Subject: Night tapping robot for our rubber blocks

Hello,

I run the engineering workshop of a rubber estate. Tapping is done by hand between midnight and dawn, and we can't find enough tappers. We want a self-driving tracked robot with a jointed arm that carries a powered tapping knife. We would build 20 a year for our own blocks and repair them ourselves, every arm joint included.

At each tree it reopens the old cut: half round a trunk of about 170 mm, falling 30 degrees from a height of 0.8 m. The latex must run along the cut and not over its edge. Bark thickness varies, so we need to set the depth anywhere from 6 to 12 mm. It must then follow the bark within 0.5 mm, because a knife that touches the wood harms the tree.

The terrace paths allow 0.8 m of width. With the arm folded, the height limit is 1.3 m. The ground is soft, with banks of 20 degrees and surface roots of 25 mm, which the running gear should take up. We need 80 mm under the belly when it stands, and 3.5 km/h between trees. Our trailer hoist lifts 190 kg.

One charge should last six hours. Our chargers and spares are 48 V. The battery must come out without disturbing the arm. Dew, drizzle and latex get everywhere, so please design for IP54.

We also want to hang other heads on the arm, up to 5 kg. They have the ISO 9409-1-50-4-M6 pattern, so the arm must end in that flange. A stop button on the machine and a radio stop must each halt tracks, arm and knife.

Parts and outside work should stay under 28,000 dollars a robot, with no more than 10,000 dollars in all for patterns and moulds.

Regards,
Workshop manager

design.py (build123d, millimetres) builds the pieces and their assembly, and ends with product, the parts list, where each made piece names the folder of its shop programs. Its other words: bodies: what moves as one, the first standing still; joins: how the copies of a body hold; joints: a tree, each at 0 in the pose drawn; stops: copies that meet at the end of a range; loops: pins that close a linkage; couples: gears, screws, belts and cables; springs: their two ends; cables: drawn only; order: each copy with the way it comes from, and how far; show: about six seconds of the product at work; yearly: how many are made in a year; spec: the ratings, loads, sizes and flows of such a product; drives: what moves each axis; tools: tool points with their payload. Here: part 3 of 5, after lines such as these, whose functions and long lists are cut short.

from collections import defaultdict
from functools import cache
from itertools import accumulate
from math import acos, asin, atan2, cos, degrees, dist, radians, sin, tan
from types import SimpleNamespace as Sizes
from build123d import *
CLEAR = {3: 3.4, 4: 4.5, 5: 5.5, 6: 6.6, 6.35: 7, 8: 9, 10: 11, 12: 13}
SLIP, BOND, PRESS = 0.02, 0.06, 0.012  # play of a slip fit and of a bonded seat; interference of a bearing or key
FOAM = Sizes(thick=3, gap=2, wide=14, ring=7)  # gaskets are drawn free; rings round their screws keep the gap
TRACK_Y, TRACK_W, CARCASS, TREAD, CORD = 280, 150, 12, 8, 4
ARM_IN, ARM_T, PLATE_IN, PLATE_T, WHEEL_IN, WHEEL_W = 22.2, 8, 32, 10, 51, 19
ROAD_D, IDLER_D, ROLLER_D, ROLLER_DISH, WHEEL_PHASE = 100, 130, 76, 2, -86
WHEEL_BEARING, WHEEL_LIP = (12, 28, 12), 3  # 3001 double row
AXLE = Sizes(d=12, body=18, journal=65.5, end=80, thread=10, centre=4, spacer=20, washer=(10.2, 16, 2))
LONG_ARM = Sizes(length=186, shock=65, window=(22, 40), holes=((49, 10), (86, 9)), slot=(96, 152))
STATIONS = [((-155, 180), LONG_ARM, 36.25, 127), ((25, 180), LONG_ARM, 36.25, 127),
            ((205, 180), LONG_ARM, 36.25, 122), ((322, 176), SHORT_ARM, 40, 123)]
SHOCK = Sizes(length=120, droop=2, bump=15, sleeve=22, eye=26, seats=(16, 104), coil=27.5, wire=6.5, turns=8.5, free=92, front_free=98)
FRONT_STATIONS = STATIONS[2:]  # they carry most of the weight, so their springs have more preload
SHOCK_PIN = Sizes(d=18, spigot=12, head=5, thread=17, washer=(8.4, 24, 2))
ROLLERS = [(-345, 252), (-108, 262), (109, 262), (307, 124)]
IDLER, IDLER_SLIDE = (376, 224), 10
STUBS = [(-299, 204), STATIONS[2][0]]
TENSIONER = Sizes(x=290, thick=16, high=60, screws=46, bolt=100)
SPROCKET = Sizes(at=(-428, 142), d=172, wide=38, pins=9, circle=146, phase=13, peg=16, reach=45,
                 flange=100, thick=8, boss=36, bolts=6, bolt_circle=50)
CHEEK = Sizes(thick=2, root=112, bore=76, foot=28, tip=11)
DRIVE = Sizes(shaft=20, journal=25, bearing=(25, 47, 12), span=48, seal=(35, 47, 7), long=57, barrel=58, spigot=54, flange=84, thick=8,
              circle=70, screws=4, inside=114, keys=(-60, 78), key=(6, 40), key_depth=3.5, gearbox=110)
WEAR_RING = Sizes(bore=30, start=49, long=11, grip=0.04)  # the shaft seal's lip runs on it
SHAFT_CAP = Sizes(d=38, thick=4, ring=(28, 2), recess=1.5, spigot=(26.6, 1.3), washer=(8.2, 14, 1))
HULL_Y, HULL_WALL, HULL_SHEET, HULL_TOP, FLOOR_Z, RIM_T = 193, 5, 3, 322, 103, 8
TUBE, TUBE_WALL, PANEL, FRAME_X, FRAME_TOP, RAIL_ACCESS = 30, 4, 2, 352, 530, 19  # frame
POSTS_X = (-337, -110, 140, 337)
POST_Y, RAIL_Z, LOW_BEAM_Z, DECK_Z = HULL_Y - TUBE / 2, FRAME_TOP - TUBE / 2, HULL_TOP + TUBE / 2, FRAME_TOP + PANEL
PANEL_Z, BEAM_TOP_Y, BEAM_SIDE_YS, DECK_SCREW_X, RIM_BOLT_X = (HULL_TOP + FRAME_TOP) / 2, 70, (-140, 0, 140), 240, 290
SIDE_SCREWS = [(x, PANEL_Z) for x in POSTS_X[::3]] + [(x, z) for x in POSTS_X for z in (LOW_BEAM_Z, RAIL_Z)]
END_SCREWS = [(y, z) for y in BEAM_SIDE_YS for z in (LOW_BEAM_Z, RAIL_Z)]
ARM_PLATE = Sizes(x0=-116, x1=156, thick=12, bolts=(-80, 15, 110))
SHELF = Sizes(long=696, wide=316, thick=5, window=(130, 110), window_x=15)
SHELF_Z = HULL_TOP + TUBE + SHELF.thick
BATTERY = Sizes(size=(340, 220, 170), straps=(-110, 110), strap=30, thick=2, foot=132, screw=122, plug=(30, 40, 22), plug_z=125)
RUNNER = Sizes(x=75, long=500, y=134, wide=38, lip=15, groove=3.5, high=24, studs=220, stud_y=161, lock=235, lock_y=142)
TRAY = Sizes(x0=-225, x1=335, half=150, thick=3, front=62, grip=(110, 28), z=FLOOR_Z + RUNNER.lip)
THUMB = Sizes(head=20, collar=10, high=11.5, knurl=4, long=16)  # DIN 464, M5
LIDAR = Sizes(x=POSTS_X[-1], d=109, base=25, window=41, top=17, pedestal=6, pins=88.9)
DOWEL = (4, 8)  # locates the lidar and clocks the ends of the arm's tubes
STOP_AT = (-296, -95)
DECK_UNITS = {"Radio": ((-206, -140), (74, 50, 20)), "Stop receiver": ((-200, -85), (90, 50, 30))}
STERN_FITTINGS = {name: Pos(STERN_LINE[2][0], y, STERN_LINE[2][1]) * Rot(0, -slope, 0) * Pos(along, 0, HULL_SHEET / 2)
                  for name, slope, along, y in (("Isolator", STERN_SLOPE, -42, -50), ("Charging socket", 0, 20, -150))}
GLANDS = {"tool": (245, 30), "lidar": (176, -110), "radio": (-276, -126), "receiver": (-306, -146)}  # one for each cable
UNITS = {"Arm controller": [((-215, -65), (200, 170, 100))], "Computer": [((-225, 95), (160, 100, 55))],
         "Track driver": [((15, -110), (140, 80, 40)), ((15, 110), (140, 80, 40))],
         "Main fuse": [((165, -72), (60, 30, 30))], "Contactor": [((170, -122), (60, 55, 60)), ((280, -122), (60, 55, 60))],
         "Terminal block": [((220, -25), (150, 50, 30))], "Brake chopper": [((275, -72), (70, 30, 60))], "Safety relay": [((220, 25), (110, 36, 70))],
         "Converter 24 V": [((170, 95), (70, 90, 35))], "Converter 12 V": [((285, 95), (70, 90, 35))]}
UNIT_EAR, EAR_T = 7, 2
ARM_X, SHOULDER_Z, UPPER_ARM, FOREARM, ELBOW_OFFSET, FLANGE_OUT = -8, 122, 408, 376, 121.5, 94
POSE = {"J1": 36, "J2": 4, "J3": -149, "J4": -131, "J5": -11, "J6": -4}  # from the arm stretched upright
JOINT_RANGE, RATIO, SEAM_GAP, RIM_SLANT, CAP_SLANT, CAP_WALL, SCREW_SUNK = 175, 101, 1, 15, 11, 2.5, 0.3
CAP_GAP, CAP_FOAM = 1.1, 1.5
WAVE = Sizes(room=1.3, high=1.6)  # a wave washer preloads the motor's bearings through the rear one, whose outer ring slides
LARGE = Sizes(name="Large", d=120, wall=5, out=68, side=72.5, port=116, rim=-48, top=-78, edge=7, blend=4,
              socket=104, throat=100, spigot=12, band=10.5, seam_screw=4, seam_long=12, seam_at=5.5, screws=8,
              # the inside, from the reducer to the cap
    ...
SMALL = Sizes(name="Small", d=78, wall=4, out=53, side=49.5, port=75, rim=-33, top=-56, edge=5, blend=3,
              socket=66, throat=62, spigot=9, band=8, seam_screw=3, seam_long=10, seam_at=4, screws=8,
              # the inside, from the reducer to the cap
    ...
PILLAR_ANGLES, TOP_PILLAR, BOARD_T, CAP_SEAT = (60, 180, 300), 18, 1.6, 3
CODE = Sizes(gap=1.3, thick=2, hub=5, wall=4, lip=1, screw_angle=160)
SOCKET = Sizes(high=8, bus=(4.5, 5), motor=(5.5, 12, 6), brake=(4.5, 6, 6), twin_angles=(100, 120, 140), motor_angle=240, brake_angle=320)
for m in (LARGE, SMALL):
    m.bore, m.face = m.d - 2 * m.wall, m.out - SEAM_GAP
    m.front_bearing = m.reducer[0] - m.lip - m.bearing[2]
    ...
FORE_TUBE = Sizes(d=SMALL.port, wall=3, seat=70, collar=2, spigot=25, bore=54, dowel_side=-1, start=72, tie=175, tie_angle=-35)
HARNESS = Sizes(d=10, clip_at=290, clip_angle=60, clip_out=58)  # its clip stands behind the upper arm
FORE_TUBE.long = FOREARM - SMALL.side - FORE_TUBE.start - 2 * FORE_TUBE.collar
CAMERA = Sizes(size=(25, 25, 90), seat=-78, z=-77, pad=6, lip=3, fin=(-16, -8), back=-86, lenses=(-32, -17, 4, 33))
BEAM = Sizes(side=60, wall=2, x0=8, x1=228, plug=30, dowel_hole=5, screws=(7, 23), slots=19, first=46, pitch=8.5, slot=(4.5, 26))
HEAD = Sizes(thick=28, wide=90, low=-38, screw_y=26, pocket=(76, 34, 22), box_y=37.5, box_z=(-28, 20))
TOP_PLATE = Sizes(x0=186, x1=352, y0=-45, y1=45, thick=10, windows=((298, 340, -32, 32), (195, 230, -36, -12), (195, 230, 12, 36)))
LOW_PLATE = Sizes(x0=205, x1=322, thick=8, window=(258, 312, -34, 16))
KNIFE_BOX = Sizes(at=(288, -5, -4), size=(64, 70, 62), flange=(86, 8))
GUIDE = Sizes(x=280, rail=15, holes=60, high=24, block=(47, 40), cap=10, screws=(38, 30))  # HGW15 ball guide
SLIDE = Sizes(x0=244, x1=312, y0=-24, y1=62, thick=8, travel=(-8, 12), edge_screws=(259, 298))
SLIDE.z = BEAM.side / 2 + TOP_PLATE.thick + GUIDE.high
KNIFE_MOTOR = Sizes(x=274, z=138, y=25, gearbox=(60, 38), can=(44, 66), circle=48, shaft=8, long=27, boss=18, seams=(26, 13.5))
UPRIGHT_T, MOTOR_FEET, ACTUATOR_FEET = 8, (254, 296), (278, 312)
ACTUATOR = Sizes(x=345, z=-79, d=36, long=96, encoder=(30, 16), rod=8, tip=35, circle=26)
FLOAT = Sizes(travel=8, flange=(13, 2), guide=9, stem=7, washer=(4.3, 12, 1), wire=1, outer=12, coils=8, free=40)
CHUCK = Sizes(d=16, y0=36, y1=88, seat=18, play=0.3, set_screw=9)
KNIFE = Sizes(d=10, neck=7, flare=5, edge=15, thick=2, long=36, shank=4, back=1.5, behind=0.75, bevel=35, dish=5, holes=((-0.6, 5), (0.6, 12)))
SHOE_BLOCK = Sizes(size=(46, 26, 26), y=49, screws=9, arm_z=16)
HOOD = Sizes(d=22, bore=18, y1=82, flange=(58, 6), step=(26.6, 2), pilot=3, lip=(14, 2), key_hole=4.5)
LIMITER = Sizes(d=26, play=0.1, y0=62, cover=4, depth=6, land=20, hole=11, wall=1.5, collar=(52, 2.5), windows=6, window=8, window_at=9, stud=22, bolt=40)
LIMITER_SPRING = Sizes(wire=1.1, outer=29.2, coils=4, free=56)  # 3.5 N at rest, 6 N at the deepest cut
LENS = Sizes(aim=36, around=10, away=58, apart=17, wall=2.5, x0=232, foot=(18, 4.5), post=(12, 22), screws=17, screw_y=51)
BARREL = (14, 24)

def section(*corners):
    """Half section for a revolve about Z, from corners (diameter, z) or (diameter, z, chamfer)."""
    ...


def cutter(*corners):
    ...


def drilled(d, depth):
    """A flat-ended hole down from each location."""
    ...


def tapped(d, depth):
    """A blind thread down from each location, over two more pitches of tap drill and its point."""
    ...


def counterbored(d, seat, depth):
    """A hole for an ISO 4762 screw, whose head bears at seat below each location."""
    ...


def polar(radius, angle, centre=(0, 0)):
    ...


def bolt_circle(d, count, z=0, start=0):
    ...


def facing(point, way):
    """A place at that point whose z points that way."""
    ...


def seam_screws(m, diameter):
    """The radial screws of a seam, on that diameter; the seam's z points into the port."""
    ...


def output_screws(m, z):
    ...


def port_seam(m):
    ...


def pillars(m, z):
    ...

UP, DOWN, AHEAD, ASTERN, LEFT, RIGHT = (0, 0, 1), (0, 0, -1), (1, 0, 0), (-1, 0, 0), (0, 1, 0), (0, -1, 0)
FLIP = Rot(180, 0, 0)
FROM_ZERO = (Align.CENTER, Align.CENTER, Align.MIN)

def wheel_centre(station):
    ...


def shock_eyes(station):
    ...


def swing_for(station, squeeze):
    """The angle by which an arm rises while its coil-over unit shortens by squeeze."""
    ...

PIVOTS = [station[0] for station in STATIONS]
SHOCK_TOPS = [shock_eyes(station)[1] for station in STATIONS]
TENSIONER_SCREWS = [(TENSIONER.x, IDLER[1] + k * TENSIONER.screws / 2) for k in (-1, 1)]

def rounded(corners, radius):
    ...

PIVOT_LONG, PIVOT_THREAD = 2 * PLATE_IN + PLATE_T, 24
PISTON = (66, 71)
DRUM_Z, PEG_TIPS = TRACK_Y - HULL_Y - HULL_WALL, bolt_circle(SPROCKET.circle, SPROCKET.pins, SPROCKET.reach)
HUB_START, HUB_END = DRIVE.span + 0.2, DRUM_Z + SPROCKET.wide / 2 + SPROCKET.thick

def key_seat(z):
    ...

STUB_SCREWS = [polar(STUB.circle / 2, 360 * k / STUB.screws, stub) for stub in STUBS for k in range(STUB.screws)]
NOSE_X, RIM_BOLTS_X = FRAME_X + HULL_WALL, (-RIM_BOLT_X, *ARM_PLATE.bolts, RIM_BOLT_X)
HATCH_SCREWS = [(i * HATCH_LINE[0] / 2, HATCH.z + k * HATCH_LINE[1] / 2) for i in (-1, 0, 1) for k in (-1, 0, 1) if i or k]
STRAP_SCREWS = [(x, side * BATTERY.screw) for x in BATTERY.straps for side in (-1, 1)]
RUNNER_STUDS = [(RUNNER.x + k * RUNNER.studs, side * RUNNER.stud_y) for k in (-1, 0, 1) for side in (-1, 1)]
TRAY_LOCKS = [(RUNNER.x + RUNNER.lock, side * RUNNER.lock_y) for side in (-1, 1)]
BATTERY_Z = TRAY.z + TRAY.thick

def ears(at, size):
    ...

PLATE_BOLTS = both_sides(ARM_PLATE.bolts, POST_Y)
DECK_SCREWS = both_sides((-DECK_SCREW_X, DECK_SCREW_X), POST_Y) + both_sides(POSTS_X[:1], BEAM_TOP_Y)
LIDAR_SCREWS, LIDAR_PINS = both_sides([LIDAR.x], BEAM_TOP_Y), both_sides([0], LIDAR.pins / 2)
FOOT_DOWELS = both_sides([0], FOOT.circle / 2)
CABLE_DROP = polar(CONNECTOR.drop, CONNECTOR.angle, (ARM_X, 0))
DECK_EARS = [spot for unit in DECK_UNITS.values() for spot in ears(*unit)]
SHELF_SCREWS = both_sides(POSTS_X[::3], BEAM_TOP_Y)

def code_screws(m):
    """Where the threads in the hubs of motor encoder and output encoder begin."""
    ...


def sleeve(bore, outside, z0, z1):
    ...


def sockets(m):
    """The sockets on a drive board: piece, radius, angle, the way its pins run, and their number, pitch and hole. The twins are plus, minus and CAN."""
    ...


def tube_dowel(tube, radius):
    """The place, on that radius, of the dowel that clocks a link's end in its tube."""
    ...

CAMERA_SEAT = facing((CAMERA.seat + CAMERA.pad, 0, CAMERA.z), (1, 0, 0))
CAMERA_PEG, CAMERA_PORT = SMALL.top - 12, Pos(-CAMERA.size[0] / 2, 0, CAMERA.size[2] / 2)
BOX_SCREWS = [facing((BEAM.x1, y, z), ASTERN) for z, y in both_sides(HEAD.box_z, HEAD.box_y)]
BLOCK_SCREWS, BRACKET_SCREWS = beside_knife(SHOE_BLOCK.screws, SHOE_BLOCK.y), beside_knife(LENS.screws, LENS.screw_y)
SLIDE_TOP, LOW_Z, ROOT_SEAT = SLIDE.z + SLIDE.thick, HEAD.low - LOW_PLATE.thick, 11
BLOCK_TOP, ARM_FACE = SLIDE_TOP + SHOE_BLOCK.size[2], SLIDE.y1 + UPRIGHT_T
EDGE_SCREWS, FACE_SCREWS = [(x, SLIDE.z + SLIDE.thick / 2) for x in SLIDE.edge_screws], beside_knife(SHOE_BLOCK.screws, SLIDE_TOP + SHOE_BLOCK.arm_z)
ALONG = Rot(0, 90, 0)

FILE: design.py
@cache
def make_motor_plate():
    motor, half = KNIFE_MOTOR, KNIFE_MOTOR.gearbox[0] / 2
    with BuildPart() as plate:
        with BuildSketch():
            with Locations((motor.x, SLIDE_TOP)):
                Rectangle(2 * half, motor.z - SLIDE_TOP, align=(Align.CENTER, Align.MIN))
            with Locations((motor.x, motor.z)):
                Circle(half + 3)
                Circle(motor.boss / 2, mode=Mode.SUBTRACT)
                with PolarLocations(motor.circle / 2, 4, 45):
                    Circle(CLEAR[4] / 2, mode=Mode.SUBTRACT)
        extrude(amount=UPRIGHT_T)
        with Locations(*[facing((x, SLIDE_TOP, UPRIGHT_T / 2), (0, -1, 0)) for x in MOTOR_FEET]):
            tapped(4, 9)
        with BuildSketch(), Locations((motor.x + 2, SLIDE_TOP + 22)):
            RectangleRounded(46, 16, 4)
        extrude(amount=UPRIGHT_T, mode=Mode.SUBTRACT)
    return plate.part


@cache
def make_actuator_plate():
    a = ACTUATOR
    with BuildPart() as plate:
        extrude(rounded([(ACTUATOR_FEET[0] - 12, LOW_Z), (ACTUATOR_FEET[0] + 8, a.z - 12), (a.x, a.z - 24), (a.x + 22, a.z - 14),
                         (a.x + 22, a.z + 14), (LOW_PLATE.x1, LOW_Z)], 3), UPRIGHT_T)
        with Locations((a.x, a.z)):
            Hole(FLOAT.flange[0] / 2 + 0.5)
            with GridLocations(a.circle, 0, 2, 1):
                Hole(CLEAR[4] / 2)
        with Locations(*[facing((x, LOW_Z, UPRIGHT_T / 2), (0, 1, 0)) for x in ACTUATOR_FEET]):
            tapped(4, 9)
    return plate.part


@cache
def make_feed_arm():
    a, ((left, low), (right, _)), ((near, high), (far, _)) = ACTUATOR, EDGE_SCREWS, FACE_SCREWS
    with BuildPart() as arm:
        extrude(rounded([(left - 12, low + 9), (a.x - 10, a.z - 11), (a.x + 16, a.z - 11), (right + 10, low + 9), (far + 10, high + 7), (near - 10, high + 7)], 5), UPRIGHT_T)
        with Locations(*EDGE_SCREWS, *FACE_SCREWS):
            Hole(CLEAR[4] / 2)
        with Locations((a.x, a.z)):
            Hole(FLOAT.stem / 2 + 0.1)
    return arm.part


SEAT_LONG, FLOAT_FITTED = ARM_FACE - ACTUATOR.tip, SLIDE.y1 - ACTUATOR.tip - FLOAT.flange[1]


@cache
def make_spring_seat():
    """Screwed to the actuator's rod. The feed arm slides on its stem, between the shoulder and a washer."""
    f, shoulder = FLOAT, SEAT_LONG - UPRIGHT_T - FLOAT.travel
    with BuildPart() as seat:
        revolve(section((CLEAR[4], 0), (f.flange[0], 0, 0.3), (*f.flange, 0.3), (f.guide, f.flange[1]), (f.guide, shoulder, 0.3), (f.stem, shoulder),
                        (f.stem, SEAT_LONG, 0.3), (CLEAR[4], SEAT_LONG)), Axis.Z)
    return seat.part


@cache
def make_float_spring():
    return sleeve(FLOAT.outer - 2 * FLOAT.wire, FLOAT.outer, 0, FLOAT_FITTED)


@cache
def make_guide_rail():
    with BuildPart() as rail:
        Box(GUIDE.rail, -2 * TOP_PLATE.y0, GUIDE.rail, align=FROM_ZERO)
        with GridLocations(GUIDE.rail, 0, 2, 1), Locations((0, 0, 8)):
            Box(3, -2 * TOP_PLATE.y0, 4, mode=Mode.SUBTRACT)
        with Locations((0, 0, GUIDE.rail)), GridLocations(0, GUIDE.holes, 1, 2):
            counterbored(4, 5, GUIDE.rail)
    return rail.part


def saddle(wide, top):
    with BuildSketch(Plane.XZ) as astride:
        with Locations((0, 4.3)):
            Rectangle(wide, top - 4.3, align=(Align.CENTER, Align.MIN))
        Rectangle(GUIDE.rail + 0.1, GUIDE.rail + 0.05, align=(Align.CENTER, Align.MIN), mode=Mode.SUBTRACT)
        with GridLocations(GUIDE.rail + 0.1, 0, 2, 1), Locations((0, 8)):
            Rectangle(3, 3.9)
    return astride.sketch


@cache
def make_guide_carriage():
    with BuildPart() as carriage:
        extrude(saddle(GUIDE.block[0], GUIDE.high), GUIDE.block[1] / 2, both=True)
        with Locations((0, 0, GUIDE.high)), GridLocations(*GUIDE.screws, 2, 2):
            drilled(5, 10)
    return carriage.part


@cache
def make_guide_wiper():
    with BuildPart() as wiper:
        extrude(saddle(GUIDE.block[0] - 3, GUIDE.high - 1), GUIDE.cap / 2, both=True)
    return wiper.part


@cache
def make_knife_motor():
    m, (box, box_long), (can, can_long) = KNIFE_MOTOR, KNIFE_MOTOR.gearbox, KNIFE_MOTOR.can
    back, seams = -box_long - can_long, [corner for z in m.seams for corner in ((box, -z - 0.5), (box - 1, -z), (box, 0.5 - z))]
    with BuildPart() as motor:
        revolve(section((0, back - 4), (17, back - 4), (17, back), (can, back, 1.5), (can, -box_long), (box, -box_long, 1.5), *seams,
                        (box, 0, 0.5), (m.boss - SLIP, 0), (m.boss - SLIP, 4, 0.3), (m.shaft + 0.1, 4), (m.shaft + 0.1, -12), (0, -12)), Axis.Z)
        with Locations(*bolt_circle(m.circle, 4, 0, 45)):
            drilled(4, 10)
        with Locations((0, 0, -box_long - 12)), PolarLocations(can / 2, 4, 20):
            Box(5, 12, 6, mode=Mode.SUBTRACT)
    return motor.part


@cache
def make_knife_motor_shaft():
    m = KNIFE_MOTOR
    with BuildPart() as shaft:
        revolve(section((0, -12), (m.shaft, -12), (m.shaft, m.long, 0.5), (0, m.long)), Axis.Z)
        with Locations((m.shaft / 2 - 1, 0, 10)):
            Box(2, m.shaft, m.long, align=(Align.MIN, Align.CENTER, Align.MIN), mode=Mode.SUBTRACT)
    return shaft.part


CHUCK_LONG, CHUCK_BORE = CHUCK.y1 - CHUCK.y0, KNIFE_MOTOR.y + KNIFE_MOTOR.long - CHUCK.y0 + 2
KNIFE_SEAT = Plane((0, KNIFE.behind, CHUCK_LONG - CHUCK.seat), ASTERN, LEFT).location
KNIFE_TIP, KNIFE_NECK = (d / 2 * cos(asin(2 * KNIFE.behind / d)) for d in (KNIFE.d, KNIFE.neck))
KNIFE_FLANK = degrees(atan2(KNIFE_TIP - KNIFE_NECK, KNIFE.flare))
KNIFE_WAIST = [(KNIFE_NECK, KNIFE.long - along) for along in (KNIFE.edge, KNIFE.flare)]


@cache
def make_chuck():
    """The blade lies in a channel and butts against its end."""
    with BuildPart() as chuck:
        revolve(section((0, CHUCK_BORE), (KNIFE_MOTOR.shaft, CHUCK_BORE), (KNIFE_MOTOR.shaft, 0, 0.4), (CHUCK.d, 0, 0.5), (CHUCK.d, CHUCK_LONG, 0.5), (0, CHUCK_LONG)), Axis.Z)
        with BuildSketch(KNIFE_SEAT), Locations((0, CHUCK.seat)):
            SlotOverall(2 * CHUCK.seat, 2 * KNIFE.shank + CHUCK.play, rotation=90)
        extrude(amount=CHUCK.d, mode=Mode.SUBTRACT)
        with Locations(KNIFE_SEAT), Locations(*KNIFE.holes):
            drilled(3, CHUCK.d)
        with Locations(facing((CHUCK.d / 2, 0, CHUCK.set_screw), (1, 0, 0))):
            drilled(4, CHUCK.d / 2)
    return chuck.part


@cache
def knife_blank():
    k, root = KNIFE, KNIFE_WAIST[0][1]
    shoulder, heel = root - (k.shank - KNIFE_NECK) / tan(radians(KNIFE_FLANK)), k.long - (KNIFE_TIP + k.back) * tan(radians(k.dish))
    with BuildPart() as blank:
        with BuildSketch():
            Polygon((k.shank, k.shank), (k.shank, shoulder), *KNIFE_WAIST, (KNIFE_TIP, k.long), (-k.back, heel), (-k.back, root), (-k.shank, CHUCK.seat), (-k.shank, k.shank), align=None)
            with Locations((0, k.shank)):
                Circle(k.shank)
        extrude(amount=k.thick)
        with Locations(*k.holes):
            Hole(CLEAR[3] / 2)
    return blank.part


@cache
def make_knife():
    """Ground along neck, flank and end; the bevel runs out in the shank."""
    bevel = lambda corner, outward: Plane(Pos(*corner) * Rot(0, 0, outward) * Rot(0, KNIFE.bevel, 0))
    with BuildPart() as ground:
        add(knife_blank())
        for corner, outward in ((KNIFE_WAIST[0], KNIFE_FLANK), (KNIFE_WAIST[0], 0), (KNIFE_WAIST[1], -KNIFE_FLANK)):
            split(bisect_by=bevel(corner, outward), keep=Keep.TOP)
    with BuildPart() as knife:
        add(knife_blank())
        add(ground.part, mode=Mode.SUBTRACT)
        split(bisect_by=bevel((KNIFE_TIP, KNIFE.long), 90 + KNIFE.dish), keep=Keep.BOTTOM)
    return knife.part


@cache
def make_shoe_block():
    with BuildPart() as block:
        with Locations((KNIFE_MOTOR.x, SHOE_BLOCK.y, SLIDE_TOP)):
            Box(*SHOE_BLOCK.size, align=FROM_ZERO)
        with Locations(*[Pos(*spot, BLOCK_TOP) for spot in BRACKET_SCREWS], *[Pos(*spot, SLIDE_TOP) * FLIP for spot in BLOCK_SCREWS],
                       *[facing((x, SLIDE.y1, z), LEFT) for x, z in FACE_SCREWS]):
            tapped(4, 9)
    return block.part


@cache
def make_barrel():
    """The housing of the knife camera and of the lamp; z runs back from the lens."""
    d, long = BARREL
    with BuildPart() as barrel:
        revolve(section((0, 1), (9, 1), (10, 0), (d, 0, 0.5), (d, long, 1), (0, long)), Axis.Z)
    return barrel.part


# Hood and depth limiter are drawn about the spindle, with the tool's y as their z.
HOOD_BACK = KNIFE_MOTOR.y + UPRIGHT_T
HOOD_FACE, COLLAR_FACE = HOOD_BACK + HOOD.flange[1], HOOD_BACK + 0.5 + LIMITER.bolt
COLLAR_BACK, LIMITER_FACE = COLLAR_FACE - LIMITER.collar[1], CHUCK.y1 - CHUCK.seat + KNIFE.long + LIMITER.cover
LIMITER_TRAVEL, STUD_AT = LIMITER.cover + LIMITER.depth, (0, -LIMITER.stud)
CUTTING_POINT = (KNIFE_MOTOR.x, LIMITER_FACE - LIMITER_TRAVEL, KNIFE_MOTOR.z)
LENS_SEAT = Pos(CUTTING_POINT) * Rot(0, -LENS.around, 0) * Rot(0, 0, -LENS.aim) * Rot(90, 0, 0) * Pos(0, 0, LENS.away)
LENSES = [LENS_SEAT * Pos(0, side * LENS.apart / 2) for side in (1, -1)]


@cache
def make_knife_hood():
    """Its pilot shares the motor plate's bore with the motor's boss."""
    h, pilot, floor = HOOD, KNIFE_MOTOR.boss - 2 * SLIP, HOOD_BACK + HOOD.lip[1]
    with BuildPart() as hood:
        revolve(section((h.lip[0], HOOD_BACK - h.pilot), (pilot, HOOD_BACK - h.pilot, 0.4), (pilot, HOOD_BACK), (h.flange[0], HOOD_BACK, 0.5), (h.flange[0], HOOD_FACE, 0.5),
                        (h.step[0], HOOD_FACE), (h.step[0], HOOD_FACE + h.step[1], 0.5), (h.d, HOOD_FACE + h.step[1]), (h.d, h.y1, 0.5), (h.bore, h.y1, 0.3),
                        (h.bore, floor), (h.lip[0], floor)), Axis.Z)
        with Locations(*bolt_circle(KNIFE_MOTOR.circle, 4, 0, 45)):
            Hole(CLEAR[4] / 2)
        with Locations(STUD_AT):
            Hole(2)
        with Locations(facing((h.d / 2, 0, CHUCK.y0 + CHUCK.set_screw), AHEAD)):
            drilled(h.key_hole, h.d / 4)
    return hood.part


@cache
def make_depth_limiter():
    """No opening in it takes a finger. Its collar runs on the stop bolt, and keeps the chips off the spring and the nuts."""
    n, bore, floor = LIMITER, HOOD.d + LIMITER.play, LIMITER_FACE - LIMITER.wall
    with BuildPart() as nose:
        revolve(section((bore, n.y0, 0.4), (n.d, n.y0, 0.5), (n.d, COLLAR_BACK), (n.collar[0], COLLAR_BACK, 0.4), (n.collar[0], COLLAR_FACE, 0.4), (n.d, COLLAR_FACE),
                        (n.d, LIMITER_FACE, (n.d - n.land) / 2), (n.hole, LIMITER_FACE), (n.hole, floor), (bore, floor, 2.2)), Axis.Z)
        with Locations(STUD_AT):
            Hole(CLEAR[4] / 2)
        with Locations(*[Rot(0, 0, 360 * k / n.windows) * facing((n.d / 2, 0, LIMITER_FACE - n.window_at), AHEAD) for k in range(n.windows)]):
            drilled(n.window, n.d / 6)
    return nose.part


@cache
def make_limiter_spring():
    return sleeve(LIMITER_SPRING.outer - 2 * LIMITER_SPRING.wire, LIMITER_SPRING.outer, 0, COLLAR_BACK - HOOD_FACE)


@cache
def make_lens_bracket():
    (d, long), (wide, thick), corner = BARREL, LENS.foot, Pos(LENS.x0, LENS.screw_y, BLOCK_TOP)
    with BuildPart() as bracket:
        for reach, high in ((KNIFE_MOTOR.x + SHOE_BLOCK.size[0] / 2 - LENS.x0, thick), LENS.post):
            with BuildSketch(corner):
                RectangleRounded(reach, wide, 3, align=(Align.MIN, Align.CENTER))
            extrude(amount=high)
        with Locations(*[Pos(*spot, BLOCK_TOP) for spot in BRACKET_SCREWS]):
            Hole(CLEAR[4] / 2)
        with BuildSketch(LENS_SEAT * Pos(0, 0, long)):
            SlotCenterToCenter(LENS.apart, d + 2 * LENS.wall, rotation=90)
        extrude(amount=-long - 2)
        with Locations(*LENSES):
            add(cutter((0, long + 5), (d + 0.3, long + 5), (d + 0.3, 0), (d - 3, 0), (d - 2, -3), (0, -3)), mode=Mode.SUBTRACT)
    return bracket.part


@cache
def make_actuator():
    a = ACTUATOR
    with BuildPart() as body:
        revolve(section((0, -a.long), (a.d, -a.long, 1), (a.d, 0, 0.5), (a.rod + 0.1, 0), (a.rod + 0.1, -40), (0, -40)), Axis.Z)
        with GridLocations(a.circle, 0, 2, 1):
            drilled(4, 10)
    return body.part


@cache
def make_feed_encoder():
    (d, long), front = ACTUATOR.encoder, -ACTUATOR.long
    with BuildPart() as tail:
        revolve(section((0, front - long), (d, front - long, 1), (d, front - long + 5), (d - 6, front - long + 5), (d - 6, front - 3), (d + 3, front - 3), (d + 3, front), (0, front)), Axis.Z)
    return tail.part


ROD_OUT = ACTUATOR.tip - KNIFE_MOTOR.y


@cache
def make_actuator_rod():
    tip = ROD_OUT
    with BuildPart() as rod:
        revolve(section((0, -30), (ACTUATOR.rod, -30), (ACTUATOR.rod, tip, 0.3), (0, tip)), Axis.Z)
        with Locations((0, 0, tip)):
            drilled(4, 11)
    return rod.part


BOX_THREADS = [place * Pos(0, 0, -HEAD.thick) for place in BOX_SCREWS]


@cache
def make_knife_controller():
    wide, thick = KNIFE_BOX.flange
    with BuildPart() as box:
        with Locations(KNIFE_BOX.at):
            Box(*KNIFE_BOX.size)
        fillet(box.edges().filter_by(Axis.Z).group_by(Axis.X)[-1], 3)
        with Locations((BEAM.x1 + HEAD.thick, 0, KNIFE_BOX.at[2])):
            Box(thick, wide, KNIFE_BOX.size[2], align=(Align.MIN, Align.CENTER, Align.CENTER))
        with Locations(*BOX_THREADS):
            drilled(5, thick + 1)
    return box.part


# ---------------------------------------------------------------- where each copy stands, and how it gets there
PLACES, BODIES = defaultdict(list), defaultdict(list, chassis=[])
JOINS, JOINTS, STOPS, LOOPS, SPRINGS, COUPLES, DRIVES, CABLES = [], [], [], [], [], [], [], []
SIDES = {"right": -1, "left": 1}


def fit(piece, place, body="chassis"):
    PLACES[piece].append(place)
    BODIES[body].append(f"{piece}-{len(PLACES[piece])}")
    return BODIES[body][-1]


def fit_all(piece, places, body="chassis"):
    return [fit(piece, place, body) for place in places]


def place_of(copy):
    piece, _, number = copy.rpartition("-")
    return PLACES[piece][int(number) - 1]


def numbers(vector):
    return [round(v, 5) + 0.0 for v in vector]


def way_of(place, local=UP):
    return numbers((place * Pos(*local)).position - place.position)


def put(copies, way=None, travel=0, **more):
    return {"put": [copies] if isinstance(copies, str) else copies, **({"from": list(way), "travel": travel} if way else {}), **more}


def drive_in(copies, travel):
    """Steps for screws, nuts and pins, which each come along their own axis."""
    ways = defaultdict(list)
    for copy in copies:
        ways[tuple(way_of(place_of(copy)))].append(copy)
    return [put(some, way, travel) for way, some in ways.items()]


def screws(piece, places, body="chassis"):
    return drive_in(fit_all(piece, places, body), float(piece.rpartition("x")[2]) + 2)


def group(name, steps, way, travel):
    return [{"group": name, "steps": steps}, put("@" + name, way, travel)]


def joint(name, kind, on, moves, place, **more):
    JOINTS.append({"name": name, "type": kind, "on": on, "moves": moves, "at": numbers(place.position), "axis": way_of(place), **more})


def across(spot, y, way, angle=0):
    """A place at (x, z) and y, whose z points along y that way and whose x rises by angle."""
    x, z = polar(1, angle)
    return Plane(origin=(spot[0], y, spot[1]), x_dir=(x, 0, z), z_dir=(0, way, 0)).location


def upright(y0, y1):
    """The place of a flat piece, drawn in x and z, that stands between y0 and y1."""
    return across((0, 0), max(y0, y1), -1)


def lay_wheel(name, piece, spot, middle, way, carrier, spacer_piece, spacer_at):
    """A wheel with its bearing, on one end of a fixed axle."""
    at = lambda out: across(spot, middle + way * out, way, WHEEL_PHASE)
    seat, outward = WHEEL_IN + WHEEL_LIP, (0, way, 0)
    distance, wheel = fit(spacer_piece, at(spacer_at), carrier), fit(piece, at(WHEEL_IN), name)
    inner, outer = fit("Wheel bearing inner ring", at(seat), carrier), fit("Wheel bearing outer ring", at(seat), name)
    clip = fit("Circlip", at(seat + WHEEL_BEARING[2] + 0.05), name)
    washer, nut = (fit(piece, at(seat + WHEEL_BEARING[2] + out), carrier) for piece, out in (("Axle washer", 0), ("Lock nut M10", AXLE.washer[2])))
    JOINS.extend([[outer, wheel, "press"], [clip, wheel, "snap"]])
    joint(name, "hinge", carrier, name, across(spot, middle + way * (seat + WHEEL_BEARING[2] / 2), 1))
    track, number = ("right track", 1) if middle < 0 else ("left track", 2)
    COUPLES.append({"follows": name, "drive": track, "between": [wheel, f"Sprocket-{number}"], "belt": f"Track-{number}"})
    return [put(distance, outward, 50), *group(name, [put(wheel), put([inner, outer], outward, 22), put(clip, outward, 10)], outward, 32), put(washer, outward, 16), put(nut, outward, 16)]


def lay_wheels(row, name, middle, way):
    """The inner or the outer row of wheels of one side."""
    steps, face = [], PLATE_IN + PLATE_T
    for k, station in enumerate(STATIONS):
        steps += lay_wheel(f"{row} wheel {k + 1}", "Road wheel", wheel_centre(station), middle, way, f"{name} arm {k + 1}", "Wheel spacer", ARM_IN + ARM_T)
    for k, spot in enumerate(ROLLERS):
        steps += lay_wheel(f"{row} roller {k + 1}", "Roller", spot, middle, way, "chassis", "Roller spacer", face)
    return steps + lay_wheel(f"{row} idler", "Idler wheel", IDLER, middle, way, "chassis", "Roller spacer", face)


def lay_swing_arm(name, station, middle, side):
    """Two arm plates with their wheel axle and coil-over unit, built aside and slid onto the pivot."""
    pivot, arm, angle, lean = station
    (lower, upper), outward = shock_eyes(station), (0, side, 0)
    faces = [across(pivot, middle + way * ARM_IN, way, 180 + angle) for way in (-side, side)]
    plates = fit_all("Long arm" if arm is LONG_ARM else "Short arm", faces, name)
    bushes = fit_all("Pivot bush", faces, name)
    bolts = fit_all("Sunk screw M8x20", [face * Pos(arm.shock, 0, ARM_T) for face in faces], name)
    axle_copy, pin = fit("Wheel axle", across(wheel_centre(station), middle, 1), name), fit("Lower pin", across(lower, middle, 1), name)
    strut = Pos(lower[0], middle, lower[1]) * Rot(0, 90 - lean, 0)
    unit = lambda piece: f"Front {piece.lower()}" if station in FRONT_STATIONS else piece
    rod, barrel = fit(unit("Damper rod"), strut, name + " rod"), fit(unit("Damper body"), strut, name + " damper")
    spring = fit(unit("Coil spring"), strut * Pos(0, 0, SHOCK.seats[0]), name + " damper")
    JOINS.extend([bush, plate, "press"] for bush, plate in zip(bushes, plates))
    swing = [round(swing_for(station, squeeze), 2) for squeeze in (-SHOCK.droop, SHOCK.bump)]
    joint(name, "hinge", "chassis", name, across(pivot, middle, 1), range=swing)
    joint(name + " damper", "hinge", "chassis", name + " damper", across(upper, middle, 1))
    joint(name + " rod", "slide", name + " damper", name + " rod", strut * Pos(0, 0, PISTON[0]))
    LOOPS.append({"between": [name + " rod", name], "at": numbers(strut.position), "axis": LEFT})
    STOPS.extend({"joint": name, "at": end, "between": [rod, barrel]} for end in swing)
    SPRINGS.append({"copy": spring, "from": [name + " rod", numbers((strut * Pos(0, 0, SHOCK.seats[0])).position)],
                    "to": [name + " damper", numbers((strut * Pos(0, 0, SHOCK.seats[1])).position)]})
    steps = [put(plates[0]), *drive_in(bushes[:1], 12), put([axle_copy, pin], outward, 60), *drive_in(bolts[:1], 22),
             put([rod, barrel, spring], outward, 60), put(plates[1], outward, 60), *drive_in(bushes[1:], 12), *drive_in(bolts[1:], 22)]
    return group(name, steps, outward, 115)

def lay_track_unit(name, side):
    """Side plates, swing arms and inner wheels of one side, built aside and bolted to the hull by two stub axles."""
    middle, outward, inward = side * TRACK_Y, (0, side, 0), (0, -side, 0)
    y = lambda out: middle + side * out
    face = PLATE_IN + PLATE_T
    steps = [put(fit("Inner plate", upright(y(-face), y(-PLATE_IN))))]
    upper_pins = fit_all("Upper pin", [across(spot, middle, 1) for spot in SHOCK_TOPS])
    tensioner = across((TENSIONER.x, IDLER[1]), middle, -1)
    block = fit("Tension block", tensioner)
    lock = fit("Thin nut M8", tensioner * Pos(-TENSIONER.thick / 2, 0) * Rot(0, -90, 0))
    bolt = fit("Tension bolt", across(IDLER, middle, -1) * Pos(-AXLE.body / 2 - TENSIONER.bolt, 0) * Rot(0, -90, 0))
    # The bolt sets the idler's axle along its slot; the idler is drawn fixed at mid travel
    steps += [put(block, outward, 10), put(lock, ASTERN, 8), put(bolt, ASTERN, TENSIONER.bolt)]
    steps += [put(upper_pins + fit_all("Roller axle", [across(spot, middle, 1) for spot in [*ROLLERS, IDLER]]), outward, 55)]
    steps += [put(fit_all("Pin washer", [across(spot, y(-face), -side) for spot in SHOCK_TOPS]), inward, 10)]
    steps += screws("Button screw M8x20", [across(spot, y(-face - SHOCK_PIN.washer[2]), -side) for spot in SHOCK_TOPS])
    steps += screws("Button screw M5x20", [across(spot, y(-face), -side) for spot in TENSIONER_SCREWS])
    steps += [put(fit_all("Pivot pin", [across(spot, y(-face), side) for spot in PIVOTS if spot not in STUBS])
                  + fit_all("Stub axle", [across(spot, y(-face), side) for spot in STUBS]), inward, PIVOT_LONG + 5)]
    for k, station in enumerate(STATIONS):
        steps += lay_swing_arm(f"{name} arm {k + 1}", station, middle, side)
    steps += [put(fit(f"{name.title()} plate", upright(y(PLATE_IN), y(face))), outward, 55)]
    steps += screws("Sunk screw M12x30", [across(spot, y(face), side) for spot in PIVOTS if spot not in STUBS])
    steps += screws("Stub screw M12x30", [across(spot, y(face), side) for spot in STUBS])
    steps += screws("Sunk screw M8x20", [across(spot, y(face), side) for spot in SHOCK_TOPS])
    steps += screws("Button screw M5x20", [across(spot, y(face), side) for spot in TENSIONER_SCREWS])
    steps += lay_wheels(f"{name} inner", name, middle, -side)
    inside = fit_all("Cap screw M6x12", [across(spot, side * HULL_Y, -side) for spot in STUB_SCREWS])
    return group(f"{name} track unit", steps, outward, 40) + [put(inside, path=[[0, -side * 60, 0], [40, 0, 0], [0, 0, 260]])]


def lay_track_drive(name, side):
    """Gearmotor, shaft, bearings, sprocket and track of one side."""
    body, outward, inward = f"{name} sprocket", (0, side, 0), (0, -side, 0)
    wall = across(SPROCKET.at, side * (HULL_Y + HULL_WALL), side)
    turned = across(SPROCKET.at, side * (HULL_Y + HULL_WALL), side, SPROCKET.phase)
    case = fit("Track gearmotor", across(SPROCKET.at, side * (HULL_Y - DRIVE.gearbox / 2), -1))
    output = fit("Track gearmotor output", turned * Pos(0, 0, -HULL_WALL - DRIVE.gearbox / 2), body)
    carrier, shaft = fit("Bearing housing", wall), fit("Sprocket shaft", turned, body)
    seats = [Pos(0, 0, z) for z in (0, DRIVE.span - DRIVE.bearing[2])]
    inner = fit_all("Sprocket bearing inner ring", [turned * seat for seat in seats], body)
    outer = fit_all("Sprocket bearing outer ring", [wall * seat for seat in seats])
    keys = fit_all("Key", [turned * key_seat(z) for z in DRIVE.keys], body)
    lip = fit("Shaft seal", wall * Pos(0, 0, DRIVE.long - DRIVE.seal[2] - 1))
    JOINS.extend([[ring, shaft, "press"] for ring in inner] + [[ring, carrier, "press"] for ring in (*outer, lip)] + [[key, shaft, "press"] for key in keys])
    hub, drum = fit("Sprocket hub", turned, body), fit("Sprocket", turned * Pos(0, 0, DRUM_Z), body)
    faces, race = [turned * Pos(0, 0, DRUM_Z) * face for face in (Pos(), FLIP)], fit("Wear ring", turned * Pos(0, 0, WEAR_RING.start), body)
    JOINS.append([race, hub, "press"])  # with retaining compound, which seals the seat
    sprocket = [put(hub), put(race, inward, 15), put(drum, inward, 60), *screws("Bright screw M6x20", [turned * p for p in bolt_circle(SPROCKET.bolt_circle, SPROCKET.bolts, HUB_END)], body),
                *drive_in(fit_all("Sprocket cheek", [face * Pos(0, 0, SPROCKET.reach) for face in faces], body), 10),
                *screws("Button screw M5x10", [face * tip * Pos(0, 0, CHEEK.thick) for face in faces for tip in PEG_TIPS], body)]
    # The slack track is laid round the loose sprocket. With the idler drawn back and the outer wheels still off, the two slide on together, and no lug passes a wheel.
    sprocket += [put(fit("Track", upright(side * TRACK_Y, side * TRACK_Y)), in_place="wound")]
    joint(f"{name} track", "hinge", "chassis", body, across(SPROCKET.at, side * (HULL_Y + HULL_WALL + DRIVE.span / 2), 1))
    DRIVES.append({"joint": f"{name} track", "by": [case, output], "rated": 52, "peak": 150, "speed": 720, "brake": True})
    closure = [fit(piece, turned * Pos(0, 0, HUB_END + out), body) for piece, out in (
        ("Cap O-ring", -SHAFT_CAP.recess / 2), ("Shaft cap", 0), ("Sealing washer", SHAFT_CAP.thick), ("Button screw M8x25", SHAFT_CAP.thick + SHAFT_CAP.washer[2]))]
    # The shaft stands on its collar for the first bearing, and that bearing's outer ring on a tube for the housing; a sleeve presses the second bearing by both rings at once.
    cartridge = [put(shaft), *[put(copies, outward, 115) for copies in ([inner[0], outer[0]], carrier, [inner[1], outer[1]], lip)], *drive_in(keys, 8)]
    return [put([case, output], path=[[0, -side * 12, 0], [0, 0, 5], [180, 0, 0], [0, -side * 26, 0], [0, 0, 260]]), *group(f"{name} shaft", cartridge, outward, 125),
            *screws("Cap screw M6x25", [wall * p for p in bolt_circle(DRIVE.circle, DRIVE.screws, DRIVE.thick, 45)]),
            *group(body, sprocket, outward, TRACK_W + 10), *[put(copy, outward, 27) for copy in closure]]


def on_end(x):
    """The place of a flat piece, drawn in y and z, that lies against the end of the robot at x."""
    way = 1 if x > 0 else -1
    return Plane(origin=(x, 0, 0), x_dir=(0, way, 0), z_dir=(way, 0, 0)).location


def lay_hull():
    belly, stern, nose = fit("Hull belly", upright(0, 0)), fit("Hull stern", upright(0, 0)), fit("Hull nose", on_end(FRAME_X))
    rim = fit("Hull rim", Pos(0, 0, HULL_TOP - RIM_T))
    walls = fit_all("Hull side", [upright(side * HULL_Y, side * (HULL_Y + HULL_WALL)) for side in SIDES.values()])
    seams = [(belly, stern), (belly, nose), (rim, stern), (rim, nose), *[(sheet, wall) for wall in walls for sheet in (belly, stern, nose, rim)]]
    JOINS.extend([*seam, "weld"] for seam in seams)  # MIG, sealed all round
    studs = fit_all("Floor stud", [Pos(x, y, FLOOR_Z - HULL_SHEET) for x, y in RUNNER_STUDS])
    JOINS.extend([stud, belly, "press"] for stud in studs)  # self-clinching
    steps = [put(belly), put(studs, DOWN, 38), put(walls[0], RIGHT, 20), put(walls[1], LEFT, 20), put(stern, UP, 160), put(nose, AHEAD, 20), put(rim, UP, 20)]
    for name, place in STERN_FITTINGS.items():
        steps += [put(fit("Switch washer", place), way_of(place), 5), put(fit(name, place), way_of(place), 55),
                  put(fit("Switch nut", place * Pos(0, 0, -HULL_SHEET) * FLIP), path=[[45 * v for v in way_of(place, DOWN)], [180, -place.position.Y / 5, 0], [0, 0, 160]])]
    for name, side in SIDES.items():
        # The outer wheels go into the slack track, which is tensioned last.
        steps += lay_track_unit(name, side) + lay_track_drive(name, side) + lay_wheels(f"{name} outer", name, side * TRACK_Y, side)
    for side in SIDES.values():
        way_in = [[0, 0, 35], [-10, -side * 50, 0], [0, 0, 220]]
        steps += [put(fit("Tray runner", Pos(RUNNER.x, side * RUNNER.y, FLOOR_Z) * Rot(0, 0, 90 - 90 * side)), path=way_in),
                  put(fit_all("Lock nut M5", [Pos(x, y, FLOOR_Z + RUNNER.high) for x, y in RUNNER_STUDS if y * side > 0]), path=way_in)]
    return steps


def lay_battery():
    """The pack is strapped to its tray on the bench, and slides in last."""
    tray, studs = fit("Battery tray", upright(0, 0)), fit_all("Tray stud", [Pos(*spot, TRAY.z) for spot in STRAP_SCREWS])
    JOINS.extend([stud, tray, "press"] for stud in studs)  # self-clinching
    straps = fit_all("Battery strap", [Plane(origin=(x, 0, BATTERY_Z), x_dir=LEFT, z_dir=AHEAD).location for x in BATTERY.straps])
    pack = [put(tray), put(studs, DOWN, 15), put(fit("Battery", Pos(0, 0, BATTERY_Z)), UP, 15), put(straps, UP, 180),
            *drive_in(fit_all("Lock nut M5", [Pos(*spot, BATTERY_Z + BATTERY.thick) for spot in STRAP_SCREWS]), 12)]
    thumbs = fit_all("Thumb screw", [Pos(*spot, BATTERY_Z) for spot in TRAY_LOCKS])
    return group("battery", pack, AHEAD, 600) + [put(thumb, path=[[0, 0, TRAY.front + THUMB.long + 5], [0, -side * 10, 0], [80, 0, 0]]) for thumb, side in zip(thumbs, SIDES.values())]


def lay_frame():
    """Two ladders and eight cross beams, TIG welded; the welds on the outer faces are dressed flush."""
    ends = lambda x: 1 if x > 0 else -1
    beams = [fit_all("Frame beam", [Plane(origin=(x, 0, z), x_dir=(ends(x), 0, 0), z_dir=(0, -ends(x), 0)).location for z in (RAIL_Z, LOW_BEAM_Z)]) for x in POSTS_X]
    ladders = []
    for name, side in SIDES.items():
        top, low = fit_all("Frame rail", [Plane(origin=(0, side * POST_Y, z), x_dir=way, z_dir=AHEAD).location for z, way in ((RAIL_Z, LEFT), (LOW_BEAM_Z, RIGHT))])
        corners = fit_all("Corner post", [Pos(x, side * POST_Y, HULL_TOP) * Rot(0, 0, 90 - 90 * side) for x in POSTS_X[::3]])
        posts = fit_all("Frame post", [Pos(x, side * POST_Y, HULL_TOP + TUBE) for x in POSTS_X[1:3]])
        JOINS.extend([rail, post, "weld"] for rail in (top, low) for post in corners + posts)
        JOINS.extend([beam, corner, "weld"] for pair, corner in zip(beams[::3], corners) for beam in pair)
        JOINS.extend([beam, rail, "weld"] for pair in beams[1:3] for beam, rail in zip(pair, (top, low)))
        JOINS.extend([[low, "Hull rim-1", "glue"], [top, "Deck-1", "glue"]])  # bedded in polyurethane sealant
        ladders.append(group(name + " ladder", [put(corners[0]), put([top, low], AHEAD, 10), put(corners[1], AHEAD, 10), put(posts, LEFT, 40)], LEFT, 10))
    JOINS.extend(join for top, low in beams[::3] for join in ([low, "Hull rim-1", "glue"], [top, "Deck-1", "glue"]))
    steps = group("frame", [*ladders[0], put([beam for pair in beams for beam in pair], LEFT, 10), *ladders[1]], UP, 20)
    return steps + [put(fit_all("Cap screw M8x12", [Pos(x, side * POST_Y, HULL_TOP + TUBE_WALL) for x in RIM_BOLTS_X]), path=[[0, 0, 45], [0, side * 40, 0]]) for side in SIDES.values()]


def lay_body():
    shelf = [put(fit("Shelf", Pos(0, 0, SHELF_Z - SHELF.thick))), put([fit(name, Pos(*at, SHELF_Z)) for name, copies in UNITS.items() for at, _ in copies], UP, 10),
             *screws("Button screw M4x6", [Pos(*spot, SHELF_Z + EAR_T) for copies in UNITS.values() for unit in copies for spot in ears(*unit)])]
    shelf += [put(fit("Shelf grommet", Pos(SHELF.window_x, 0, SHELF_Z)), UP, 10)]
    JOINS.append(["Shelf grommet-1", "Shelf-1", "glue"])
    steps = [{"group": "shelf", "steps": shelf}, put("@shelf", path=[[0, 0, 2], [-720, 0, 0]])]
    steps += [put(fit("Button screw M4x10", Pos(x, y, SHELF_Z)), path=[[0, 0, 12], [x / 5, 0, 0]]) for x, y in SHELF_SCREWS]
    deck = [put(fit("Deck", Pos(0, 0, FRAME_TOP))),
            put([*fit_all("Gland washer", [Pos(*at, DECK_Z) for at in GLANDS.values()]), fit("Switch washer", Pos(*STOP_AT, DECK_Z))], UP, 5),
            put([*fit_all("Cable gland", [Pos(*at, DECK_Z) for at in GLANDS.values()]), fit("Stop button", Pos(*STOP_AT, DECK_Z)),
                 *[fit(name, Pos(*at, DECK_Z)) for name, (at, _) in DECK_UNITS.items()]], UP, 45),
            put([*fit_all("Gland nut", [Pos(*at, FRAME_TOP) * FLIP for at in GLANDS.values()]), fit("Switch nut", Pos(*STOP_AT, FRAME_TOP) * FLIP)], DOWN, 40),
            *screws("Button screw M4x12", [Pos(*spot, DECK_Z + EAR_T) for spot in DECK_EARS]),
            *drive_in(fit_all("Lock nut M4", [Pos(*spot, FRAME_TOP) * FLIP for spot in DECK_EARS]), 12)]
    steps += group("deck", deck, UP, 50) + screws("Panel screw M4x6", [Pos(*spot, DECK_Z) for spot in DECK_SCREWS])
    plate, dowels = fit("Arm plate", Pos(0, 0, DECK_Z)), fit_all("Foot dowel", [Pos(ARM_X + x, y, DECK_Z + 2) for x, y in FOOT_DOWELS])
    pedestal, stand = fit("Lidar pedestal", Pos(LIDAR.x, 0, DECK_Z)), Pos(LIDAR.x, 0, DECK_Z + LIDAR.pedestal)
    pins = [fit("Dowel", stand * Pos(*LIDAR_PINS[0], -DOWEL[1] / 2)), fit("Diamond pin", stand * Pos(*LIDAR_PINS[1]))]
    boot = fit("Cable boot", Pos(*CABLE_DROP, DECK_Z + ARM_PLATE.thick))
    JOINS.extend([[dowel, plate, "press"] for dowel in dowels] + [[pin, pedestal, "press"] for pin in pins] + [[boot, plate, "press"]])
    steps += [put(plate, UP, 30), put(dowels, UP, 15), put(boot, UP, 20), *screws("Sunk screw M8x30", [Pos(*spot, DECK_Z + ARM_PLATE.thick) for spot in PLATE_BOLTS])]
    steps += [put(fit_all("Lock nut M8", [Pos(x, side * POST_Y, FRAME_TOP - TUBE_WALL) * FLIP for x in ARM_PLATE.bolts]), path=[[0, 0, -40], [0, side * 40, 0]]) for side in SIDES.values()]
    lidar = [fit("Lidar base", stand), fit("Lidar window", stand * Pos(0, 0, LIDAR.base)), fit("Lidar top", stand * Pos(0, 0, LIDAR.base + LIDAR.window))]
    steps += group("lidar", [put(pedestal), put(pins, UP, 8), put(lidar, UP, 10),
                             *drive_in([fit("Tripod screw", Pos(LIDAR.x, 0, DECK_Z) * FLIP)], 15)], UP, 20)
    return steps + screws("Button screw M4x12", [Pos(*spot, DECK_Z + LIDAR.pedestal) for spot in LIDAR_SCREWS])


def lay_cover(name, seal, land, host, spots, bright=()):
    """A panel on its gasket, which is stuck to host; the screws draw it down on rings."""
    out, foam = way_of(land), fit(seal, land * Pos(0, 0, (FOAM.gap - FOAM.thick) / 2))
    JOINS.append([foam, host, "glue"])
    heads = lambda some: [land * Pos(*spot, FOAM.gap + PANEL) for spot in some]
    return [put(foam, out, 6), put(fit_all("Gasket ring", [land * Pos(*spot) for spot in spots]), out, 6), put(fit(name, land * Pos(0, 0, FOAM.gap)), out, 6),
            *screws("Button screw M4x8", heads(bright)), *screws("Panel screw M4x8", heads(spot for spot in spots if spot not in bright))]


def lay_panels():
    steps = lay_cover("Battery hatch", "Hatch gasket", on_end(NOSE_X), "Hull nose-1", HATCH_SCREWS)
    for x, beam in ((-FRAME_X, "Frame beam-1"), (FRAME_X, "Frame beam-7")):
        steps += lay_cover("End panel", "End gasket", on_end(x), beam, END_SCREWS)
    for side, rail in zip(SIDES.values(), ("Frame rail-1", "Frame rail-3")):
        land = across((0, 0), -HULL_Y, -1) if side < 0 else across((0, 2 * PANEL_Z), HULL_Y, 1)
        steps += lay_cover("Side panel", "Side gasket", land, rail, SIDE_SCREWS, SIDE_SCREWS[1:2])
    return steps


# The arm's chain. Each module has the place of its housing, and that of its output.
ARM_BASE = Pos(ARM_X, 0, DECK_Z + ARM_PLATE.thick)
NEXT_WRIST = Pos(0, 0, SMALL.out + SMALL.side) * Rot(0, 90, 0)
OUT1 = ARM_BASE * Pos(0, 0, SHOULDER_Z) * FLIP
J1 = OUT1 * Rot(0, 0, -POSE["J1"])
OUT2 = J1 * port_seam(LARGE) * Pos(0, 0, -LARGE.out)
J2 = OUT2 * Rot(0, 0, 180 - POSE["J2"])
J3 = J2 * Pos(UPPER_ARM, 0, 0) * Rot(0, 0, 180)
OUT3 = J3 * Rot(0, 0, 180 + POSE["J3"])
BEND = OUT3 * Pos(0, 0, ELBOW_OFFSET)
J4 = BEND * Pos(FOREARM, 0, 0) * Rot(0, 180, 0)
OUT4 = J4 * Rot(0, 0, 180 + POSE["J4"])
J5 = OUT4 * NEXT_WRIST
OUT5 = J5 * Rot(0, 0, 180 + POSE["J5"])
J6 = OUT5 * NEXT_WRIST
OUT6 = J6 * Rot(0, 0, POSE["J6"])
TOOL = OUT6 * Pos(0, 0, FLANGE_OUT) * Rot(0, -90, 0)
TIE = BEND * Pos(FORE_TUBE.tie, 0, 0) * ALONG * Rot(0, 0, FORE_TUBE.tie_angle)
CLIP = J2 * Pos(HARNESS.clip_at, 0, 0) * ALONG * Rot(0, 0, HARNESS.clip_angle)
LINKS = ["chassis", "shoulder", "upper arm", "forearm", "wrist 1", "wrist 2", "tool"]
FUSE_LEVEL = LARGE.board_back - 29
FUSE_SEAT = Rot(0, 0, SOCKET.twin_angles[0]) * Pos(8.5, 0, FUSE_LEVEL) * ALONG
# name, size, housing's place and link, output's place and link
MODULES = [Sizes(name=name, m=m, at=at, link=LINKS[link], out=out, driven=LINKS[driven], number=max(link, driven)) for name, m, at, link, out, driven in (
    ("J1", LARGE, J1, 1, OUT1, 0), ("J2", LARGE, J2, 2, OUT2, 1), ("J3", LARGE, J3, 2, OUT3, 3),
    ("J4", SMALL, J4, 3, OUT4, 4), ("J5", SMALL, J5, 4, OUT5, 5), ("J6", SMALL, J6, 5, OUT6, 6))]


def lay_module(j):
    """One joint: motor cartridge, reducer, output flange, encoders and board in their housing."""
    m, at, rotor = j.m, j.at, j.name + " rotor"
    front, back = way_of(at), way_of(at, DOWN)
    fixed = lambda piece, shift=Pos(): fit(f"{m.name} {piece}", at * shift, j.link)
    spinning = lambda piece, shift=Pos(): fit(f"{m.name} {piece}", at * shift, rotor)
    output = lambda piece: fit(f"{m.name} {piece}", j.out, j.driven)
    shell, case, stator, plate, magnet = (fixed(piece) for piece in ("housing", "motor case", "stator", "bearing plate", "brake"))
    shaft, poles, disc, code, cam, bush = (spinning(piece) for piece in ("motor shaft", "rotor", "brake disc", "motor encoder", "wave generator", "tube bush"))
    bearings = [[spinning("bearing inner ring", Pos(0, 0, z)), fixed("bearing outer ring", Pos(0, 0, z))] for z in (m.front_bearing, m.rear_bearing)]
    flex, lip, wave = fixed("flexspline"), fixed("seal"), fixed("wave washer", Pos(0, 0, m.rear_bearing - (WAVE.room + WAVE.high) / 2))
    ring, flange, tube, liner = (output(piece) for piece in ("rigid ring", "output flange", "centre tube", "tube liner"))
    turned, (on_shaft, on_tube) = at * Rot(0, 0, CODE.screw_angle), code_screws(m)
    angle_disc = fit(f"{m.name} output encoder", turned, j.driven)
    grubs = [fit("Encoder screw", at * on_shaft * Pos(0, 0, (m.flats - m.shaft_end) / 2 - SLIP), rotor), fit("Encoder screw", turned * on_tube * Pos(0, 0, -SLIP), j.driven)]
    drive_board = fixed("board", Pos(0, 0, m.board_front) * FLIP)
    plugs = [fit(piece, at * Rot(0, 0, angle) * Pos(radius, 0, m.board_back) * FLIP, j.link) for piece, radius, angle, *_ in sockets(m)]
    JOINS.extend([[stator, case, "glue"], [poles, shaft, "glue"], [cam, shaft, "glue"], [liner, tube, "glue"], [tube, flange, "press"], [bush, shaft, "press"],
                  [lip, shell, "press"], [bearings[0][1], case, "glue"],
                  *[[inner, shaft, "press"] for inner, _ in bearings], *[[socket, drive_board, "solder"] for socket in plugs]])
    lower = fit_all("Long pillar" if m is LARGE else "Short pillar", [at * p * FLIP for p in pillars(m, m.pillar_foot)], j.link)
    upper = fit_all("Short pillar", [at * p * FLIP for p in pillars(m, m.board_back)], j.link)
    spindle = [put(shaft), put(bush, back, 12), put(poles, back, 70), put(bearings[0], front, 40), put(bearings[1], back, 40)]
    cartridge = [put(case), put(stator, back, 40), *group(j.name + " rotor", spindle, back, 80),
                 *group(j.name + " bearing plate", [put(plate), put(wave, front, 12)], back, 35),
                 put([magnet, disc], back, 28), put(code, back, 25), *drive_in(grubs[:1], 6), put(lower, back, 20)]
    size = m.seam_screw
    steps = [put(shell), *group(j.name + " motor", cartridge, front, 110), put([flex, ring, cam], front, 32),
             *screws(f"Cap screw M{size}x{m.reducer_long}", [at * p for p in bolt_circle(m.reducer_circle, m.reducer_screws, m.reducer[1])], j.link),
             put(lip, front, 10), *group(j.name + " output", [put(flange), put(tube, front, 130), put(liner, back, 130)], front, 125),
             *screws(f"Cap screw M{size}x{m.output_long}", [j.out * p for p in output_screws(m, m.face + m.web)], j.driven),
             *group(j.name + " board", [put(drive_board), put(plugs, back, 5)], back, 45), put(upper, back, 30), put(angle_disc, back, 30), *drive_in(grubs[1:], 6)]
    inverted = j.driven == LINKS[j.number - 1]
    joint(j.name, "hinge", LINKS[j.number - 1], LINKS[j.number], at * Pos(0, 0, m.reducer[1]) * (FLIP if inverted else Pos()),
          range=[end - POSE[j.name] for end in (-JOINT_RANGE, JOINT_RANGE)])
    joint(rotor, "hinge", j.link, rotor, at * Pos(0, 0, m.front_bearing))
    COUPLES.append({"follows": rotor, "drive": j.name, "ratio": RATIO, "between": [cam, flex if inverted else ring], "unit": True})
    DRIVES.append({"joint": j.name, "by": [stator, poles], "rated": m.rated, "peak": m.peak, "speed": m.speed, "brake": True})
    return steps


def lay_cap(j):
    """A cap goes on when the next joint is joined and its wires are plugged."""
    m, at, back = j.m, j.at, way_of(j.at, DOWN)
    foam = fit(f"{m.name} cap gasket", at * Pos(0, 0, m.rim) * Rot(0, RIM_SLANT, 0) * Pos(0, 0, -CAP_FOAM), j.link)
    JOINS.append([foam, f"{m.name} housing-{len(PLACES[f'{m.name} cap gasket'])}", "glue"])
    steps = [put(fit("Wrist fuse", at * FUSE_SEAT, j.link), back, 10)] if j.name == "J3" else []
    steps += [put(foam, back, 45), put(fit(f"{m.name} cap", at, j.link), back, 30)]
    if j.name != "J6":
        return steps + screws("Cap screw M3x10", [at * p * FLIP for p in pillars(m, m.cap_foot - CAP_SEAT)], j.link)
    steps += [put(fit("Camera bracket", at, j.link), back, 30), *screws("Cap screw M3x35", [at * p * FLIP for p in pillars(m, CAMERA_PEG)], j.link)]
    camera, plug = (fit(piece, at * Pos(CAMERA.seat, 0, CAMERA.z) * shift, j.link) for piece, shift in (("Wrist camera", Pos()), ("Camera plug", CAMERA_PORT)))
    JOINS.append([plug, camera, "press"])
    return steps + [put(camera, way_of(at, ASTERN), 10), *drive_in([fit("Tripod screw", at * CAMERA_SEAT, j.link)], 15), *drive_in([plug], 10)]


def close_seam(m, seam, link, banded=True):
    """The radial screws of a seam, and the band over them."""
    piece = f"{'Seam' if banded else 'Forearm'} screw M{m.seam_screw}x{m.seam_long}"
    steps = screws(piece, [seam * p for p in seam_screws(m, m.port - 2 * SCREW_SUNK)], link)
    return steps + ([put(fit(f"{m.name} band", seam * Pos(0, 0, -0.5), link), in_place="wound")] if banded else [])


def lay_link_tube(name, tube, start, link):
    """A tube that is bonded to its two ends, and dowelled before the bond sets; start is the seam at its first end."""
    seams = [start, start * Pos(0, 0, -tube.long - 2 * tube.collar) * Rot(0, 180, 0)]
    ends, pipe = fit_all(f"{name} end", seams, link), fit(f"{name} tube", start * Pos(0, 0, -tube.collar) * FLIP, link)
    dowels = fit_all("Dowel", [seam * tube_dowel(tube, tube.d / 2 - DOWEL[1] - 0.1) for seam in seams], link)
    JOINS.extend([[end, pipe, "glue"] for end in ends] + [[dowel, end, "press"] for dowel, end in zip(dowels, ends)])  # structural epoxy
    return group(name.lower() + " tube", [put(pipe), *drive_in(ends, tube.spigot + 5), *drive_in(dowels, 10)], way_of(start, DOWN), 20)
